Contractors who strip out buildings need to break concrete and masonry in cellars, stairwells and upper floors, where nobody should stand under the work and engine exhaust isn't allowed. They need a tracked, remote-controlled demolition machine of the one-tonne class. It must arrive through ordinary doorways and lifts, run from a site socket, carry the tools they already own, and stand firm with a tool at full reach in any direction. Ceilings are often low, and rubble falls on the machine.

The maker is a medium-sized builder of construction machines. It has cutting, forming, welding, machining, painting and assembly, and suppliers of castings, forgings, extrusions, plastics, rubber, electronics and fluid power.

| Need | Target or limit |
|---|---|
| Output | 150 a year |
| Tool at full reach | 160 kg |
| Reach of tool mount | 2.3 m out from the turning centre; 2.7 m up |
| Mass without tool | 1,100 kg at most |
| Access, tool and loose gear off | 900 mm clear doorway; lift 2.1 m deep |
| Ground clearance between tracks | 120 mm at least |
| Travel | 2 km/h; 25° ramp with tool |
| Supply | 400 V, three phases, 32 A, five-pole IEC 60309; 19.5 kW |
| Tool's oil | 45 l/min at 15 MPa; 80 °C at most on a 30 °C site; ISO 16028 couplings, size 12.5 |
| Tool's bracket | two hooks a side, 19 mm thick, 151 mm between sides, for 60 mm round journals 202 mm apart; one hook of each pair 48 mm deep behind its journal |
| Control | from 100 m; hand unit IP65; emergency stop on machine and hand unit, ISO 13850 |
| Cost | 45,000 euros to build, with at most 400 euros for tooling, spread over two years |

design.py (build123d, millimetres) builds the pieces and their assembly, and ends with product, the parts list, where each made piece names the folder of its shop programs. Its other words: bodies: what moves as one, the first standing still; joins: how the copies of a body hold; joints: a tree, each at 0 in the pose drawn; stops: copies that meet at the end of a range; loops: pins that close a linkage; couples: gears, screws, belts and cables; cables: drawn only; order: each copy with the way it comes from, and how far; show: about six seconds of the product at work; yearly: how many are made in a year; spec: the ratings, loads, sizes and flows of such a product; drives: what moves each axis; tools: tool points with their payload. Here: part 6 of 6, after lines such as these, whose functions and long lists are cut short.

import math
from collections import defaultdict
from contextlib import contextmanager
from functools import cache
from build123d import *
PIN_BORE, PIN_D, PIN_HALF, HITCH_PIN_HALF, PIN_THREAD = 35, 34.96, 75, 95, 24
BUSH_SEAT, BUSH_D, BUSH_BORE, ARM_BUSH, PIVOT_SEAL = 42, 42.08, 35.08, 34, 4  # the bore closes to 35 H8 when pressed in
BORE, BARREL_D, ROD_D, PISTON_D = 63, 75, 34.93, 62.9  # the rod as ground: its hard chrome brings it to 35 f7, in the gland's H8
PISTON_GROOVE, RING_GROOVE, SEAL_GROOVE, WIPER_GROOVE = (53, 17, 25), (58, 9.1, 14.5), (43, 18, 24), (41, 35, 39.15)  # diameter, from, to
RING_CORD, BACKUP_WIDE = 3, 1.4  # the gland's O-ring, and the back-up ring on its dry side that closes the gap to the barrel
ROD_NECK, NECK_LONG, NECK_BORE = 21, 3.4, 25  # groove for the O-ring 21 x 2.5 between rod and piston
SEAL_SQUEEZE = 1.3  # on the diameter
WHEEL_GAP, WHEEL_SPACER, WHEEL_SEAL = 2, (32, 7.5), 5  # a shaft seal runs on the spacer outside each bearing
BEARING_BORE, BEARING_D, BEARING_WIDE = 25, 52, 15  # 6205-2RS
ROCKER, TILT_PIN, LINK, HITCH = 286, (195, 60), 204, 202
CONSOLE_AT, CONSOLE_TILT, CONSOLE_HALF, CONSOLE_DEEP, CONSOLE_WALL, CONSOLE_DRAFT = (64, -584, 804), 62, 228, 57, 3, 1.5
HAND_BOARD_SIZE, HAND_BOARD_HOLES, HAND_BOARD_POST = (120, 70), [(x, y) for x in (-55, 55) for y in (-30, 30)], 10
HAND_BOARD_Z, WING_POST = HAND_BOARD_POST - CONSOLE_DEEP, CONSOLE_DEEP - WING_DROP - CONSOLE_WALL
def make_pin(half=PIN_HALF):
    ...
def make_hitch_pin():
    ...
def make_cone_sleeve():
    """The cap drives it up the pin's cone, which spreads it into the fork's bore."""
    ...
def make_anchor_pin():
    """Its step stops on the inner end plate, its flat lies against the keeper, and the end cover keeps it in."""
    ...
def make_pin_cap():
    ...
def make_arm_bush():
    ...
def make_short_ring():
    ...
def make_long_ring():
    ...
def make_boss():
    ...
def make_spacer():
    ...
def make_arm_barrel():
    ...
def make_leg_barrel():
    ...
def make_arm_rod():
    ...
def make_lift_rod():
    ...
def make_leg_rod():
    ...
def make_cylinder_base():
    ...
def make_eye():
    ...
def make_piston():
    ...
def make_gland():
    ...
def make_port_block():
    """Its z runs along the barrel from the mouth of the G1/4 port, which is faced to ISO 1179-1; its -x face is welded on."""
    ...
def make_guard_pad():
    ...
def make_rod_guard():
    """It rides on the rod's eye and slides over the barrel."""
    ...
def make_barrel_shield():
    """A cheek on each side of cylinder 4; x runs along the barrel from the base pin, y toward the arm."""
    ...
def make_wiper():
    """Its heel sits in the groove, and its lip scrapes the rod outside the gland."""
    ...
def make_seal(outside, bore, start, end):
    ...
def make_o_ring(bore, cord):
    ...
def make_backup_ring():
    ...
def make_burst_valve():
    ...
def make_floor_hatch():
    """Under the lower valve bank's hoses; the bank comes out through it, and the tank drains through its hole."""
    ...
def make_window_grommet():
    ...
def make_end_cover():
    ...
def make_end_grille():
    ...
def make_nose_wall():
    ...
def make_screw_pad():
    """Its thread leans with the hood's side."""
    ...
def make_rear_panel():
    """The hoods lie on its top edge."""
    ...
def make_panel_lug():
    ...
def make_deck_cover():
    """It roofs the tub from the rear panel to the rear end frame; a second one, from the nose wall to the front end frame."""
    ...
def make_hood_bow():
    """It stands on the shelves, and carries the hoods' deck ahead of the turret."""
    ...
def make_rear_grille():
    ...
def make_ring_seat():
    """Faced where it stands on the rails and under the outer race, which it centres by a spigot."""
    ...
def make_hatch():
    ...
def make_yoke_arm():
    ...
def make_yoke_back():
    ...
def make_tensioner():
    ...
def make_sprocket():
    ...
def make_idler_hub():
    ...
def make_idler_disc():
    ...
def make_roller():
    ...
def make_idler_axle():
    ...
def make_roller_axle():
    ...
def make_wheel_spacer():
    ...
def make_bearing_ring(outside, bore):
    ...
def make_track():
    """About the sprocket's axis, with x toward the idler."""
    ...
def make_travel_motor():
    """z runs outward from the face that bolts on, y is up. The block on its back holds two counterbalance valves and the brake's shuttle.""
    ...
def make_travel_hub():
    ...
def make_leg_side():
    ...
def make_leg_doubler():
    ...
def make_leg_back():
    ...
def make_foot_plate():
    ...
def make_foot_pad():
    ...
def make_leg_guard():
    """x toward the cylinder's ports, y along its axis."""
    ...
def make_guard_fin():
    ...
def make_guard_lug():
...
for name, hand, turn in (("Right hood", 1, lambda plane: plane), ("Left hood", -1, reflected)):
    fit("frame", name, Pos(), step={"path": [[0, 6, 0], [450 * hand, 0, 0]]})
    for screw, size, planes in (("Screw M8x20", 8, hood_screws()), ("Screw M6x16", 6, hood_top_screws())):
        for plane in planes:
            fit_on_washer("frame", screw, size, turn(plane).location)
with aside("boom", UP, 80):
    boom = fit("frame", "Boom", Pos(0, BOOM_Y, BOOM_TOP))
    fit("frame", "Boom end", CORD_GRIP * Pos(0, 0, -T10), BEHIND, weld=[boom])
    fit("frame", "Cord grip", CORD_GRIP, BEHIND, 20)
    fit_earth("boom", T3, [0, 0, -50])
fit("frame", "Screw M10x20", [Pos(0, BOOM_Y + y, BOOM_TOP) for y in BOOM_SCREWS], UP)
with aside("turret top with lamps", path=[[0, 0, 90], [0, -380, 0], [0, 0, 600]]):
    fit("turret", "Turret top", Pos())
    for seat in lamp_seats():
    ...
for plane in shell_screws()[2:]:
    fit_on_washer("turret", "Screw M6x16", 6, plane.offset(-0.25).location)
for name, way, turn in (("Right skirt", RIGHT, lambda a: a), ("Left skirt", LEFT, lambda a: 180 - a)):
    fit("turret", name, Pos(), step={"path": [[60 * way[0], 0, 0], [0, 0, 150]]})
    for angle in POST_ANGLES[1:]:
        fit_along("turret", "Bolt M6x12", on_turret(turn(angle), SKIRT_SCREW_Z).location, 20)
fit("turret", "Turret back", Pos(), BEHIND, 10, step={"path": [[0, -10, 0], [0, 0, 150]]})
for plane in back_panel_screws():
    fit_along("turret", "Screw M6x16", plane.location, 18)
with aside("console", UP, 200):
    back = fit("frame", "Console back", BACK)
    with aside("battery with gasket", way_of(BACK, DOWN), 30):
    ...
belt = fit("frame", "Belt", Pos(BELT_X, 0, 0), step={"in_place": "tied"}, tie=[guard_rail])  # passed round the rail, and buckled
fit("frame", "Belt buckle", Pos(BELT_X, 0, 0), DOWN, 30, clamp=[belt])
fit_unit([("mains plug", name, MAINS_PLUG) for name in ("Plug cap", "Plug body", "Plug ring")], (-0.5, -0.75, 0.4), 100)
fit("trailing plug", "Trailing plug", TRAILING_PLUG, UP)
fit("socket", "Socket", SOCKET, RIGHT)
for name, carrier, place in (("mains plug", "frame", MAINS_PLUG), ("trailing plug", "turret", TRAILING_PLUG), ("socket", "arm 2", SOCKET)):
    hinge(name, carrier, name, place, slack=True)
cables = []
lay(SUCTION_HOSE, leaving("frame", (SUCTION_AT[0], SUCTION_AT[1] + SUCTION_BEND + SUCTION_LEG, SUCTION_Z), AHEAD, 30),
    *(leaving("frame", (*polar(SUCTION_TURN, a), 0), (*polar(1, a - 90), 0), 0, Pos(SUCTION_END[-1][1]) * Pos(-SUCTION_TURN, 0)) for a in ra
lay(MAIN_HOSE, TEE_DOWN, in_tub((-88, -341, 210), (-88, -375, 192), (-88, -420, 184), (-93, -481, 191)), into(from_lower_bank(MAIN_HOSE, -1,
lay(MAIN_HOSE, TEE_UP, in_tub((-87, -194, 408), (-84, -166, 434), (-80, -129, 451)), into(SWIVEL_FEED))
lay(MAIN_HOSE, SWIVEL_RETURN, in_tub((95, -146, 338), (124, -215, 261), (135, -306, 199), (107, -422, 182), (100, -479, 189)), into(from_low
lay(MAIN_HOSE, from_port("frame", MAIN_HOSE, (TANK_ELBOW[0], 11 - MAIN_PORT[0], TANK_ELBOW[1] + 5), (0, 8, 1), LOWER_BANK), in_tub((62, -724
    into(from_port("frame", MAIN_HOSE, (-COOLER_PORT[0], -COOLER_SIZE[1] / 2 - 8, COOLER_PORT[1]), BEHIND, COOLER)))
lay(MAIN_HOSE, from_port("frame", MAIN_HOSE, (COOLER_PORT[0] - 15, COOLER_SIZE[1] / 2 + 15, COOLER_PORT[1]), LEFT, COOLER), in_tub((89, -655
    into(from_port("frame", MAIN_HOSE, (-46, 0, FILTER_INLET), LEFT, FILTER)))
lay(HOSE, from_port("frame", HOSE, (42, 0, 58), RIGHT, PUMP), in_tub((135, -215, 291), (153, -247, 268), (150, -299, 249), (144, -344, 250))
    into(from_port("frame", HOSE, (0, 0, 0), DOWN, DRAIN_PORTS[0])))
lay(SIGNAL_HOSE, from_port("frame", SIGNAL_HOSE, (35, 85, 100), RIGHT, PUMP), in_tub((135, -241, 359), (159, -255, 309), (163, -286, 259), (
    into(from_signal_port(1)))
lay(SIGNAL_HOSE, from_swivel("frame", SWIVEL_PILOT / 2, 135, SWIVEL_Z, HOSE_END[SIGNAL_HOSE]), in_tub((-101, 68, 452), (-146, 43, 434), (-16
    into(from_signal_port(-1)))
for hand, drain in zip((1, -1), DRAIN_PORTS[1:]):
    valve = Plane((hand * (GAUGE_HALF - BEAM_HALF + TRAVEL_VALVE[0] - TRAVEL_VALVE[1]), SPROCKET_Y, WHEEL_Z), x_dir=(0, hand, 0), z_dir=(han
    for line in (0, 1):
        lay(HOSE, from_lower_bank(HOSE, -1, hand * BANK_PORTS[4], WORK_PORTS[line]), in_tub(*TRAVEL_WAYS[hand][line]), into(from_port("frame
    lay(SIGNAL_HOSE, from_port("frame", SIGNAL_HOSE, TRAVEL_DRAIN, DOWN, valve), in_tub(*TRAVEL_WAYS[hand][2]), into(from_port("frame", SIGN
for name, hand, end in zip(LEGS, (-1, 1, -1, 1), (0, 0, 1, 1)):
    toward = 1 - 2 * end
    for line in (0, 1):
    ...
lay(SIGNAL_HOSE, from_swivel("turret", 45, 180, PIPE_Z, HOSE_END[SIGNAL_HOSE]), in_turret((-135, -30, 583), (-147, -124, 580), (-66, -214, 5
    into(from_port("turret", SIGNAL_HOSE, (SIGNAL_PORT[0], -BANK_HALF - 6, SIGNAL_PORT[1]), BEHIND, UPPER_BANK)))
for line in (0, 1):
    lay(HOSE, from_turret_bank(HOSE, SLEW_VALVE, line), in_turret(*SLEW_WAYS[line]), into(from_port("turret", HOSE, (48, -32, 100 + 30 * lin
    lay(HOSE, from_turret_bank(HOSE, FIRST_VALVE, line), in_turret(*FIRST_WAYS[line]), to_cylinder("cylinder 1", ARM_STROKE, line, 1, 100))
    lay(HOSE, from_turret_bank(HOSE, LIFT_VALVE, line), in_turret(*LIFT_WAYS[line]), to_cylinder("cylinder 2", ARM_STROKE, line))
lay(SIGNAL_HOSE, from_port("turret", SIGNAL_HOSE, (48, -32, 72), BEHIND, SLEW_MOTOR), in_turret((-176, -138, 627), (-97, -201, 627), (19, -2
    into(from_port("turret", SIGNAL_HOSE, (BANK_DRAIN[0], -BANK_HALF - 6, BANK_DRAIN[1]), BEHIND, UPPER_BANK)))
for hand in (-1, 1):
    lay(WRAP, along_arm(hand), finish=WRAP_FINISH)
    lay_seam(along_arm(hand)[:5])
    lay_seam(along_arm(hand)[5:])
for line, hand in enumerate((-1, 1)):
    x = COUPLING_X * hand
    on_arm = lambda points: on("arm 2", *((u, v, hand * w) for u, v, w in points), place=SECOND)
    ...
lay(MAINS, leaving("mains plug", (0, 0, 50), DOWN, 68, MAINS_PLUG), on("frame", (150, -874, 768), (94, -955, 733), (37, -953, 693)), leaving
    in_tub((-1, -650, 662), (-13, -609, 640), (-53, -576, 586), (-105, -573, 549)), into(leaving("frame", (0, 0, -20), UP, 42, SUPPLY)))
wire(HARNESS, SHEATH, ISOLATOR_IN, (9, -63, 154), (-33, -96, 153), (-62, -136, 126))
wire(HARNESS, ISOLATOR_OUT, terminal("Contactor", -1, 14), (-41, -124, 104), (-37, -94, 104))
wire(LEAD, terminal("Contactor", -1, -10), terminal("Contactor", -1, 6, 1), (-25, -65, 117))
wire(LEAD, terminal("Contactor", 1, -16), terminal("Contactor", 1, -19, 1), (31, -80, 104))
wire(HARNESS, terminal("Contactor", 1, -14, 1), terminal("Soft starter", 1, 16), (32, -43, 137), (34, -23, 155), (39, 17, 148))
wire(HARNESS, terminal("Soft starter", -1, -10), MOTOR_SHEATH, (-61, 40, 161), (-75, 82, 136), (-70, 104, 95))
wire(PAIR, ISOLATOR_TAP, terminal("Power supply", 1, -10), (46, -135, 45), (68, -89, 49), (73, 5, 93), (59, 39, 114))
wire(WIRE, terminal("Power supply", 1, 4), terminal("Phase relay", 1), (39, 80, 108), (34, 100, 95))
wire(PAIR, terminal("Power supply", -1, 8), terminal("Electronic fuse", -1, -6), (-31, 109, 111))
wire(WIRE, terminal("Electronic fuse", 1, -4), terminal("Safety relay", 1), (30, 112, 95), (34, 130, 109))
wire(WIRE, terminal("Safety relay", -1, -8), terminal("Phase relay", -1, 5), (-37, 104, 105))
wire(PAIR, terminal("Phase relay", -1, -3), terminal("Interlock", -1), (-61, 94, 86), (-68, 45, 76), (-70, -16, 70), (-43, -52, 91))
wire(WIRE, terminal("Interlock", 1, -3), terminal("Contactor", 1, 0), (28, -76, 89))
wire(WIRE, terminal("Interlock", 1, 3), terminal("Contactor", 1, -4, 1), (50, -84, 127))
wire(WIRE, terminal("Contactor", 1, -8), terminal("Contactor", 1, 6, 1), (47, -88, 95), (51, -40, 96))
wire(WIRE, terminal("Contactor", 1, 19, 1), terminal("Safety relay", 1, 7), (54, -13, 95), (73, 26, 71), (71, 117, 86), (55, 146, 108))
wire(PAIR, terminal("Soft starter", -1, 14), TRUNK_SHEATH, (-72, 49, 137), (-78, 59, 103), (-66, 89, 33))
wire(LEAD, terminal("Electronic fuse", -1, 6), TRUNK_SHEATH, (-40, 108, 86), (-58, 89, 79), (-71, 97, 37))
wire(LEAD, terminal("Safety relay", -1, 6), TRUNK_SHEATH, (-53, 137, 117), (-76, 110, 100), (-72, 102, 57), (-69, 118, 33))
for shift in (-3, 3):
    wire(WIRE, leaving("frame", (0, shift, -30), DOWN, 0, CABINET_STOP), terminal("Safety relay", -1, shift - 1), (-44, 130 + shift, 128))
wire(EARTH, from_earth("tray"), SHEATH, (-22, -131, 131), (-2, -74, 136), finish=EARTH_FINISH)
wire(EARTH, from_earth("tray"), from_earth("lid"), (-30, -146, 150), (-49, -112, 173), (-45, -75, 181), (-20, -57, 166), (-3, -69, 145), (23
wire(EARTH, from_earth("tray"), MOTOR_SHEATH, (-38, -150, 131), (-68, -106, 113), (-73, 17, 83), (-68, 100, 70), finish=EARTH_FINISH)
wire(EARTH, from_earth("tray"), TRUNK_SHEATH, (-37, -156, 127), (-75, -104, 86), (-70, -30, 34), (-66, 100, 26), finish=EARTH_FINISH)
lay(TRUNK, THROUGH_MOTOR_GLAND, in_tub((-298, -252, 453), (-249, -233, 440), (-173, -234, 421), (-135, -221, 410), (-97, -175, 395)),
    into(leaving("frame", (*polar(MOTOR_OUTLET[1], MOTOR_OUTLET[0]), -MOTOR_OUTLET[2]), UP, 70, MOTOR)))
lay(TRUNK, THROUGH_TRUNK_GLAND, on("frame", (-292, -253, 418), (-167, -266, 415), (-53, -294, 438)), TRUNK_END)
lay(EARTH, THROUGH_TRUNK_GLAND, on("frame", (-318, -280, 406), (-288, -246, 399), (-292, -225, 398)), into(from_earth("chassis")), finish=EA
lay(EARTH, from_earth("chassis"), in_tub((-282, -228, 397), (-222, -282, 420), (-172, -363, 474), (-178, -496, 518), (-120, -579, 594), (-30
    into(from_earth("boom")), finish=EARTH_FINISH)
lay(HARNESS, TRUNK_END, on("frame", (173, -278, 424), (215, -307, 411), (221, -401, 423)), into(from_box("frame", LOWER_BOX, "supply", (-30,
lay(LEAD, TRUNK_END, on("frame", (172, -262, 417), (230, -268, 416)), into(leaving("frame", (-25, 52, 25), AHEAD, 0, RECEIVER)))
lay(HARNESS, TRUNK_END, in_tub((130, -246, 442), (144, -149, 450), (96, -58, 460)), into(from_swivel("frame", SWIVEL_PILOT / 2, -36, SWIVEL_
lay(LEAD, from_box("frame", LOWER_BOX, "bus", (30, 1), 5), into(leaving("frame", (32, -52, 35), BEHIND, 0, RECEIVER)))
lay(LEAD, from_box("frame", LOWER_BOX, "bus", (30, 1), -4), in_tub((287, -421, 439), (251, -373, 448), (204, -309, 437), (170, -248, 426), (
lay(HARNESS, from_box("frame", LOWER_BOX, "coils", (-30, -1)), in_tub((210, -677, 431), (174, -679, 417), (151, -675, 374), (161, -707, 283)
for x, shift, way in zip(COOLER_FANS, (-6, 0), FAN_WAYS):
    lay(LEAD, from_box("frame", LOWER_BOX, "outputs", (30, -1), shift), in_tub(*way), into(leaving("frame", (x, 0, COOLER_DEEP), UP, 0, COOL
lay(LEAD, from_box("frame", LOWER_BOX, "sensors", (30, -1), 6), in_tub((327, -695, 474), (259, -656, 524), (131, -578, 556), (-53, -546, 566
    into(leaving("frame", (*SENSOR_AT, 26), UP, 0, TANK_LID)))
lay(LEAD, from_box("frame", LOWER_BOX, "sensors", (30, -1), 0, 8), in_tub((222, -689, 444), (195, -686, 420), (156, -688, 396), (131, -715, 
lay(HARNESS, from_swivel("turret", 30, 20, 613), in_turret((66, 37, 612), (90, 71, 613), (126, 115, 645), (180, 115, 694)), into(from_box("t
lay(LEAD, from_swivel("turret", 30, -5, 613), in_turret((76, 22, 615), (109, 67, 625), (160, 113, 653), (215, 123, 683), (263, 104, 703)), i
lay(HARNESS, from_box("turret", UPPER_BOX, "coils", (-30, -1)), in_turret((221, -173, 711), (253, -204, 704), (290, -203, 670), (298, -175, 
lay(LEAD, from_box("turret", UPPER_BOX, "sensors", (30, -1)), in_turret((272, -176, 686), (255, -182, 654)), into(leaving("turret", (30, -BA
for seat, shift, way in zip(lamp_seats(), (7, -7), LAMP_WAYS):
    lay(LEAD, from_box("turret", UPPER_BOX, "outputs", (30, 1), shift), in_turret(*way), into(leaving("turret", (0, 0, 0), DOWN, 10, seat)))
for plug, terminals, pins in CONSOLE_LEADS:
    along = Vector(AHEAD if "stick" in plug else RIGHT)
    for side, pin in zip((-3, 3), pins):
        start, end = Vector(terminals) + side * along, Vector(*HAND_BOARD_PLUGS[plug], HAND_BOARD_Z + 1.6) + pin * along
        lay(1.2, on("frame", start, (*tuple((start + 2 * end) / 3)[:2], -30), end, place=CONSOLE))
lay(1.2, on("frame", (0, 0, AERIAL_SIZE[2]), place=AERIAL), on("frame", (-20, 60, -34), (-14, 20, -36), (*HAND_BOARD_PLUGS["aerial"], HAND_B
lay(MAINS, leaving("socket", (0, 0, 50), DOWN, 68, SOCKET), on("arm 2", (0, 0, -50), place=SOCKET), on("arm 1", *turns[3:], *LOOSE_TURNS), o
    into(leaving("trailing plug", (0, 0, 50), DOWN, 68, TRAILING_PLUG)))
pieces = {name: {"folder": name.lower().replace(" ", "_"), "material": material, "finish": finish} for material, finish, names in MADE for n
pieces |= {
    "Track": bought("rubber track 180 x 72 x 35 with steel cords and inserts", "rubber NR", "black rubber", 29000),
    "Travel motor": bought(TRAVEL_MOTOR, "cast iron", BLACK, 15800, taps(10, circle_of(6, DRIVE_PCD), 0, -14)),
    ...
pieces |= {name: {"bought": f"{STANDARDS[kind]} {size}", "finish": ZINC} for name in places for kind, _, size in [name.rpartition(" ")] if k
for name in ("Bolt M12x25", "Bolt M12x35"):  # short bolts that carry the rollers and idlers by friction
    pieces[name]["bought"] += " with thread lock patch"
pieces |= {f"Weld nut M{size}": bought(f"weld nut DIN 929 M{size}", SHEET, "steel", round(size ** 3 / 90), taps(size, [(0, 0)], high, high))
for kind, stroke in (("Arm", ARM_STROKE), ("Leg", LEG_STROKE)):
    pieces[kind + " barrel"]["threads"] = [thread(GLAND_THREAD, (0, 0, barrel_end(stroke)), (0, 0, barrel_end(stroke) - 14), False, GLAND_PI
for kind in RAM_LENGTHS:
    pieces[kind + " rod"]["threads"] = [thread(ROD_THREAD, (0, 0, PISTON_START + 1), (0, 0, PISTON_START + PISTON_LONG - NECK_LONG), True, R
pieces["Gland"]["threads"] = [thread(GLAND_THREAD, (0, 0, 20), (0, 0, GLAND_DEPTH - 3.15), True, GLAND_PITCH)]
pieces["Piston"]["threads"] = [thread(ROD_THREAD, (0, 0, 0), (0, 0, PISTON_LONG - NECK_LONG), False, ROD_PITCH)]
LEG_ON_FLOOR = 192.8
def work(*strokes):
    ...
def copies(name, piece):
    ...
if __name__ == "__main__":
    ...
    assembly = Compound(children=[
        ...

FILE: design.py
        *copies("Weld nut M8", make_weld_nut(8)),  # Weld nut M8
        *copies("Panel lug", make_panel_lug()),  # Panel lug
        *copies("Nose wall", make_nose_wall()),  # Nose wall
        *copies("Screw pad", make_screw_pad()),  # Screw pad
        *copies("Rear panel", make_rear_panel()),  # Rear panel
        *copies("Bolt M8x12", make_hex_bolt(8, 12)),  # Bolt M8x12
        *copies("Deck cover", make_deck_cover()),  # Deck cover
        *copies("Window grommet", make_window_grommet()),  # Window grommet
        *copies("Travel motor", make_travel_motor()),  # Travel motor
        *copies("Travel hub", make_travel_hub()),  # Travel hub
        *copies("Bolt M10x20", make_hex_bolt(10, 20)),  # Bolt M10x20
        *copies("Sprocket", make_sprocket()),  # Sprocket
        *copies("Cap screw M10x35", make_cap_screw(10, 35)),  # Cap screw M10x35
        *copies("Roller", make_roller()),  # Roller
        *copies("Roller axle", make_roller_axle()),  # Roller axle
        *copies("Bearing inner ring", make_bearing_ring(33.6, BEARING_BORE)),  # Bearing inner ring
        *copies("Bearing outer ring", make_bearing_ring(BEARING_D, 34.2)),  # Bearing outer ring
        *copies("Wheel seal", make_seal(BEARING_D + 0.04, WHEEL_SPACER[0] - SEAL_SQUEEZE, 0, WHEEL_SEAL)),  # Wheel seal
        *copies("Wheel spacer", make_wheel_spacer()),  # Wheel spacer
        *copies("Tensioner", make_tensioner()),  # Tensioner
        *copies("Yoke back", make_yoke_back()),  # Yoke back
        *copies("Yoke arm", make_yoke_arm()),  # Yoke arm
        *copies("Idler hub", make_idler_hub()),  # Idler hub
        *copies("Idler disc", make_idler_disc()),  # Idler disc
        *copies("Idler axle", make_idler_axle()),  # Idler axle
        *copies("Bolt M12x25", make_hex_bolt(12, 25)),  # Bolt M12x25
        *copies("Bolt M12x35", make_hex_bolt(12, 35)),  # Bolt M12x35
        *copies("Hatch", make_hatch()),  # Hatch
        *copies("Screw M5x8", make_button_screw(5, 8)),  # Screw M5x8
        *copies("Track", make_track()),  # Track
        *copies("Valve bank", make_valve_bank()),  # Valve bank
        *copies("Screw M10x20", make_button_screw(10, 20)),  # Screw M10x20
        *copies("Floor hatch", make_floor_hatch()),  # Floor hatch
        *copies("Countersunk screw M6x12", make_countersunk_screw(6, 12)),  # Countersunk screw M6x12
        *copies("Tank floor", make_tank_floor()),  # Tank floor
        *copies("Suction pipe", make_suction_pipe()),  # Suction pipe
        *copies("Port block", make_port_block()),  # Port block
        *copies("Drain boss", make_drain_boss()),  # Drain boss
        *copies("Drain plug", make_drain_plug()),  # Drain plug
        *copies("Tank back", make_tank_back()),  # Tank back
        *copies("Tank front", make_tank_front()),  # Tank front
        *copies("Tank baffle", make_tank_baffle()),  # Tank baffle
        *copies("Tank side", make_tank_side()),  # Tank side
        *copies("Filter side", make_filter_side()),  # Filter side
        *copies("Filter boss", make_filter_boss()),  # Filter boss
        *copies("Tank lid", make_tank_lid()),  # Tank lid
        *copies("Boom post", make_boom_post()),  # Boom post
        *copies("Hood seat", make_hood_seat()),  # Hood seat

        *copies("Tank gasket", make_tank_gasket()),  # Tank gasket
        *copies("Tank cover", make_tank_cover()),  # Tank cover
        *copies("Return filter", make_return_filter()),  # Return filter
        *copies("Cap screw M8x16", make_cap_screw(8, 16)),  # Cap screw M8x16
        *copies("Filler", make_filler()),  # Filler
        *copies("Oil sensor", make_oil_sensor()),  # Oil sensor
        *copies("Motor", make_motor()),  # Motor
        *copies("Motor rail", make_motor_rail()),  # Motor rail
        *copies("Motor pad", make_motor_pad()),  # Motor pad
        *copies("Lock nut M10", make_lock_nut(10)),  # Lock nut M10
        *copies("Jaw coupling", make_jaw_coupling()),  # Jaw coupling
        *copies("Bell housing", make_bell_housing()),  # Bell housing
        *copies("Pump", make_pump()),  # Pump
        *copies("Bolt M10x25", make_hex_bolt(10, 25)),  # Bolt M10x25
        *copies("Screw M10x16", make_button_screw(10, 16)),  # Screw M10x16
        *copies("Hood bow", make_hood_bow()),  # Hood bow
        *copies("Cooler", make_cooler()),  # Cooler
        *copies("Rear grille", make_rear_grille()),  # Rear grille
        *copies("Bolt M8x16", make_hex_bolt(8, 16)),  # Bolt M8x16
        *copies("Bolt M6x16", make_hex_bolt(6, 16)),  # Bolt M6x16
        *copies("Earth terminal", make_earth_terminal()),  # Earth terminal
        *copies("Lock nut M6", make_lock_nut(6)),  # Lock nut M6
        *copies("Cabinet tray", make_cabinet_tray()),  # Cabinet tray
        *copies("Weld nut M5", make_weld_nut(5)),  # Weld nut M5
        *copies("Cabinet front", make_cabinet_front()),  # Cabinet front
        *copies("Cabinet side", make_cabinet_side()),  # Cabinet side
        *copies("Cabinet rim", make_cabinet_rim()),  # Cabinet rim
        *copies("Stop boss", make_stop_boss()),  # Stop boss
        *copies("Stop plate", make_stop_plate()),  # Stop plate
        *copies("DIN rail", make_din_rail()),  # DIN rail
        *copies("Cabinet gland", make_gland_fitting(25, 18)),  # Cabinet gland
        *copies("Gland nut", make_gland_nut(25, 30)),  # Gland nut
        *copies("Bolt M6x12", make_hex_bolt(6, 12)),  # Bolt M6x12
        *copies("Isolator", make_isolator()),  # Isolator
        *copies("Isolator handle", make_isolator_handle()),  # Isolator handle
        *copies("Contactor", make_rail_unit("Contactor")),  # Contactor
        *copies("Interlock", make_rail_unit("Interlock")),  # Interlock
        *copies("Soft starter", make_rail_unit("Soft starter")),  # Soft starter
        *copies("Power supply", make_rail_unit("Power supply")),  # Power supply
        *copies("Phase relay", make_rail_unit("Phase relay")),  # Phase relay
        *copies("Electronic fuse", make_rail_unit("Electronic fuse")),  # Electronic fuse
        *copies("Safety relay", make_rail_unit("Safety relay")),  # Safety relay
        *copies("Stop button", make_stop_button()),  # Stop button
        *copies("Button nut", make_gland_nut(22, 26)),  # Button nut
        *copies("Cabinet gasket", make_cabinet_gasket()),  # Cabinet gasket
        *copies("Cabinet lid", make_cabinet_lid()),  # Cabinet lid
        *copies("Supply gland", make_gland_fitting(32, 21)),  # Supply gland
        *copies("Supply nut", make_gland_nut(32, 36)),  # Supply nut
        *copies("Screw M5x12", make_button_screw(5, 12)),  # Screw M5x12
        *copies("Screw M6x16", make_button_screw(6, 16)),  # Screw M6x16
        *copies("Board box", make_board_box()),  # Board box
        *copies("Screw M6x12", make_button_screw(6, 12)),  # Screw M6x12
        *copies("Valve board", make_valve_board()),  # Valve board
        *copies("Cap screw M3x8", make_cap_screw(3, 8)),  # Cap screw M3x8
        *copies("Box lid", make_box_lid()),  # Box lid
        *copies("Cap screw M4x12", make_cap_screw(4, 12)),  # Cap screw M4x12
        *copies("Receiver", make_receiver()),  # Receiver
        *copies("Ring seat", make_ring_seat()),  # Ring seat
        *copies("Countersunk screw M12x35", make_countersunk_screw(12, 35)),  # Countersunk screw M12x35
        *copies("Outer race", make_outer_race()),  # Outer race
        *copies("Inner race", make_inner_race()),  # Inner race
        *copies("Cap screw M12x45", make_cap_screw(12, 45)),  # Cap screw M12x45
        *copies("Turret table", make_turret_table()),  # Turret table
        *copies("Turret cheek", make_turret_cheek()),  # Turret cheek
        *copies("Cheek tie", make_cheek_tie()),  # Cheek tie
        *copies("Short ring", make_short_ring()),  # Short ring
        *copies("Long ring", make_long_ring()),  # Long ring
        *copies("Cover post", make_cover_post()),  # Cover post
        *copies("Slew motor", make_slew_motor()),  # Slew motor
        *copies("Slew shaft", make_slew_shaft()),  # Slew shaft
        *copies("Cap screw M12x30", make_cap_screw(12, 30)),  # Cap screw M12x30
        *copies("Pinion", make_pinion()),  # Pinion
        *copies("Pinion cap", make_pinion_cap()),  # Pinion cap
        *copies("Bolt M8x20", make_hex_bolt(8, 20)),  # Bolt M8x20
        *copies("Cap screw M12x35", make_cap_screw(12, 35)),  # Cap screw M12x35
        *copies("Swivel stem", make_swivel_stem()),  # Swivel stem
        *copies("Swivel body", make_swivel_body()),  # Swivel body
        *copies("Cap screw M8x25", make_cap_screw(8, 25)),  # Cap screw M8x25
        *copies("Port elbow", make_port_elbow()),  # Port elbow
        *copies("Swivel fork", make_swivel_fork()),  # Swivel fork
        *copies("Turret bank", make_turret_bank()),  # Turret bank
        *copies("Cap screw M10x130", make_cap_screw(10, 130)),  # Cap screw M10x130
        *copies("Return pipe", make_return_pipe()),  # Return pipe
        *copies("Feed pipe", make_feed_pipe()),  # Feed pipe
        *copies("First arm side", make_first_arm_side()),  # First arm side
        *copies("First arm web", make_first_arm_web()),  # First arm web
        *copies("Boss", make_boss()),  # Boss
        *copies("Hose eye", make_hose_eye()),  # Hose eye
        *copies("Hose grommet", make_hose_grommet()),  # Hose grommet
        *copies("Arm bush", make_arm_bush()),  # Arm bush
        *copies("Pivot seal", make_seal(BUSH_SEAT + 0.04, PIN_D - SEAL_SQUEEZE, 0, PIVOT_SEAL)),  # Pivot seal
        *copies("Pin", make_pin()),  # Pin
        *copies("Cone sleeve", make_cone_sleeve()),  # Cone sleeve
        *copies("Pin cap", make_pin_cap()),  # Pin cap
        *copies("Bolt M16x30", make_hex_bolt(16, 30)),  # Bolt M16x30
        *copies("Grease bolt", make_grease_bolt()),  # Grease bolt
        *copies("Arm barrel", make_arm_barrel()),  # Arm barrel
        *copies("Cylinder base", make_cylinder_base()),  # Cylinder base
        *copies("Eye", make_eye()),  # Eye
        *copies("Burst valve", make_burst_valve()),  # Burst valve
        *copies("Arm rod", make_arm_rod()),  # Arm rod
        *copies("Lift rod", make_lift_rod()),  # Lift rod
        *copies("Gland", make_gland()),  # Gland
        *copies("Rod seal", make_seal(SEAL_GROOVE[0], ROD_D - SEAL_SQUEEZE, *SEAL_GROOVE[1:])),  # Rod seal
        *copies("Wiper", make_wiper()),  # Wiper
        *copies("Gland O ring", make_o_ring(RING_GROOVE[0], RING_CORD)),  # Gland O ring
        *copies("Backup ring", make_backup_ring()),  # Backup ring
        *copies("Rod O ring", make_o_ring(ROD_NECK, 2.5)),  # Rod O ring
        *copies("Piston", make_piston()),  # Piston
        *copies("Piston seal", make_seal(BORE + SEAL_SQUEEZE, *PISTON_GROOVE)),  # Piston seal
        *copies("Guard pad", make_guard_pad()),  # Guard pad
        *copies("Rod guard", make_rod_guard()),  # Rod guard
        *copies("Screw M8x12", make_button_screw(8, 12)),  # Screw M8x12
        *copies("Barrel shield", make_barrel_shield()),  # Barrel shield
        *copies("Second arm side", make_second_arm_side()),  # Second arm side
        *copies("Second arm top", make_second_arm_top()),  # Second arm top
        *copies("Second arm bottom", make_second_arm_bottom()),  # Second arm bottom
        *copies("Bulkhead", make_bulkhead()),  # Bulkhead
        *copies("Coupling shield", make_coupling_shield()),  # Coupling shield
        *copies("Tool coupling", make_coupling()),  # Tool coupling
        *copies("Third arm side", make_third_arm_side()),  # Third arm side
        *copies("Third arm top", make_third_arm_top()),  # Third arm top
        *copies("Third arm bottom", make_third_arm_bottom()),  # Third arm bottom
        *copies("Hitch web", make_hitch_web()),  # Hitch web
        *copies("Hitch plate", make_hitch_plate()),  # Hitch plate
        *copies("Wedge guide", make_wedge_guide()),  # Wedge guide
        *copies("Wedge cheek", make_wedge_cheek()),  # Wedge cheek
        *copies("Hitch wedge", make_hitch_wedge()),  # Hitch wedge
        *copies("Wedge spring", make_wedge_spring()),  # Wedge spring
        *copies("Cap screw M10x65", make_cap_screw(10, 65)),  # Cap screw M10x65
        *copies("Safety pin", make_safety_pin()),  # Safety pin
        *copies("Safety clip", make_safety_clip()),  # Safety clip
        *copies("Hitch pin", make_hitch_pin()),  # Hitch pin
        *copies("Link bar", make_link_bar()),  # Link bar
        *copies("Spacer", make_spacer()),  # Spacer
        *copies("Rocker", make_rocker()),  # Rocker
        *copies("Leg barrel", make_leg_barrel()),  # Leg barrel
        *copies("Guard lug", make_guard_lug()),  # Guard lug
        *copies("Leg rod", make_leg_rod()),  # Leg rod
        *copies("Leg guard", make_leg_guard()),  # Leg guard
        *copies("Guard fin", make_guard_fin()),  # Guard fin

        *copies("Bolt M10x16", make_hex_bolt(10, 16)),  # Bolt M10x16
        *copies("Anchor pin", make_anchor_pin()),  # Anchor pin
        *copies("End cover", make_end_cover()),  # End cover
        *copies("End grille", make_end_grille()),  # End grille
        *copies("Leg back", make_leg_back()),  # Leg back
        *copies("Leg side", make_leg_side()),  # Leg side
        *copies("Leg doubler", make_leg_doubler()),  # Leg doubler
        *copies("Foot plate", make_foot_plate()),  # Foot plate
        *copies("Foot pad", make_foot_pad()),  # Foot pad
        *copies("Right hood", make_right_hood()),  # Right hood
        *copies("Washer M8", make_washer(8)),  # Washer M8
        *copies("Screw M8x20", make_button_screw(8, 20)),  # Screw M8x20
        *copies("Left hood", make_left_hood()),  # Left hood
        *copies("Boom", make_boom()),  # Boom
        *copies("Boom end", make_boom_end()),  # Boom end
        *copies("Cord grip", make_cord_grip()),  # Cord grip
        *copies("Turret top", make_turret_top()),  # Turret top
        *copies("Lamp", make_lamp()),  # Lamp
        *copies("Lamp guard", make_lamp_guard()),  # Lamp guard
        *copies("Screw M5x30", make_button_screw(5, 30)),  # Screw M5x30
        *copies("Lock nut M5", make_lock_nut(5)),  # Lock nut M5
        *copies("Washer M6", make_washer(6)),  # Washer M6
        *copies("Right skirt", make_right_skirt()),  # Right skirt
        *copies("Left skirt", make_left_skirt()),  # Left skirt
        *copies("Turret back", make_turret_back()),  # Turret back
        *copies("Console back", make_console_back()),  # Console back
        *copies("Battery", make_battery()),  # Battery
        *copies("Battery gasket", make_battery_gasket()),  # Battery gasket
        *copies("Charge socket", make_charge_socket()),  # Charge socket
        *copies("Screw M3x6", make_button_screw(3, 6)),  # Screw M3x6
        *copies("Screw M3x8", make_button_screw(3, 8)),  # Screw M3x8
        *copies("Standoff M3", make_standoff(3, HAND_BOARD_POST)),  # Standoff M3
        *copies("Standoff M4", make_standoff(4, CONSOLE_DEEP - CONSOLE_WALL)),  # Standoff M4
        *copies("Wing standoff", make_standoff(4, WING_POST)),  # Wing standoff
        *copies("Screw M4x10", make_button_screw(4, 10)),  # Screw M4x10
        *copies("Console board", make_console_board()),  # Console board
        *copies("Back gasket", make_back_gasket()),  # Back gasket
        *copies("Console case", make_console_case()),  # Console case
        *copies("Aerial", make_aerial()),  # Aerial
        *copies("Face gasket", make_face_gasket()),  # Face gasket
        *copies("Console face", make_console_face()),  # Console face
        *copies("Screw M4x16", make_button_screw(4, 16)),  # Screw M4x16
        *copies("Joystick", make_joystick()),  # Joystick
        *copies("Tapping screw 3.5x13", make_tapping_screw(3.5, 13)),  # Tapping screw 3.5x13
        *copies("Dial", make_dial()),  # Dial
        *copies("Toggle", make_toggle()),  # Toggle
        *copies("Display", make_display()),  # Display
        *copies("Console rest", make_console_rest()),  # Console rest
        *copies("Console rail", make_console_rail()),  # Console rail
        *copies("Belt bracket", make_belt_bracket()),  # Belt bracket
        *copies("Wing screw", make_wing_screw()),  # Wing screw
        *copies("Belt", make_belt()),  # Belt
        *copies("Belt buckle", make_belt_buckle()),  # Belt buckle
        *copies("Plug cap", make_plug_cap()),  # Plug cap
        *copies("Plug body", make_plug_body()),  # Plug body
        *copies("Plug ring", make_plug_ring()),  # Plug ring
        *copies("Trailing plug", make_trailing_plug()),  # Trailing plug
        *copies("Socket", make_socket()),  # Socket
    ])

product = {
    "name": "Remote-controlled demolition robot",
    "yearly": 150,
    "pieces": pieces,
    "bodies": dict(bodies),
    "joins": joins,
    "joints": joints,
    "stops": stops,
    "loops": loops,
    "couples": couples,
    "drives": drives,
    "tools": [{"on": "Hitch plate-1", "at": spot(TOOL, HITCH / 2, 0, 0), "payload_kg": 160}],
    "cables": cables,
    "order": order,
    "show": [
        {"move": {"left track": 720, "right track": 720}, "seconds": 0.8},
        {"move": {leg + " cylinder": LEG_ON_FLOOR for leg in LEGS}, "seconds": 1},
        {"move": work(-80, 170, 40, -40), "seconds": 1.2},
        {"move": work(60, 300, 120, -80) | {"slew": 40}, "seconds": 1.2},
        {"move": work(190, 180, 20, -110) | {"slew": -35}, "seconds": 1.2},
        {"move": work(0, 0, 0, 0) | {"slew": 0}, "seconds": 1},
    ],
    "spec": {"size": [None, 780, None], "grams": 990000, "volts": 400, "watts": 19500, "flows": flows,
             "loads": [{"in": f"{kind} barrel-1", "bar": 10 * RELIEF} for kind in ("Arm", "Leg")]},
}
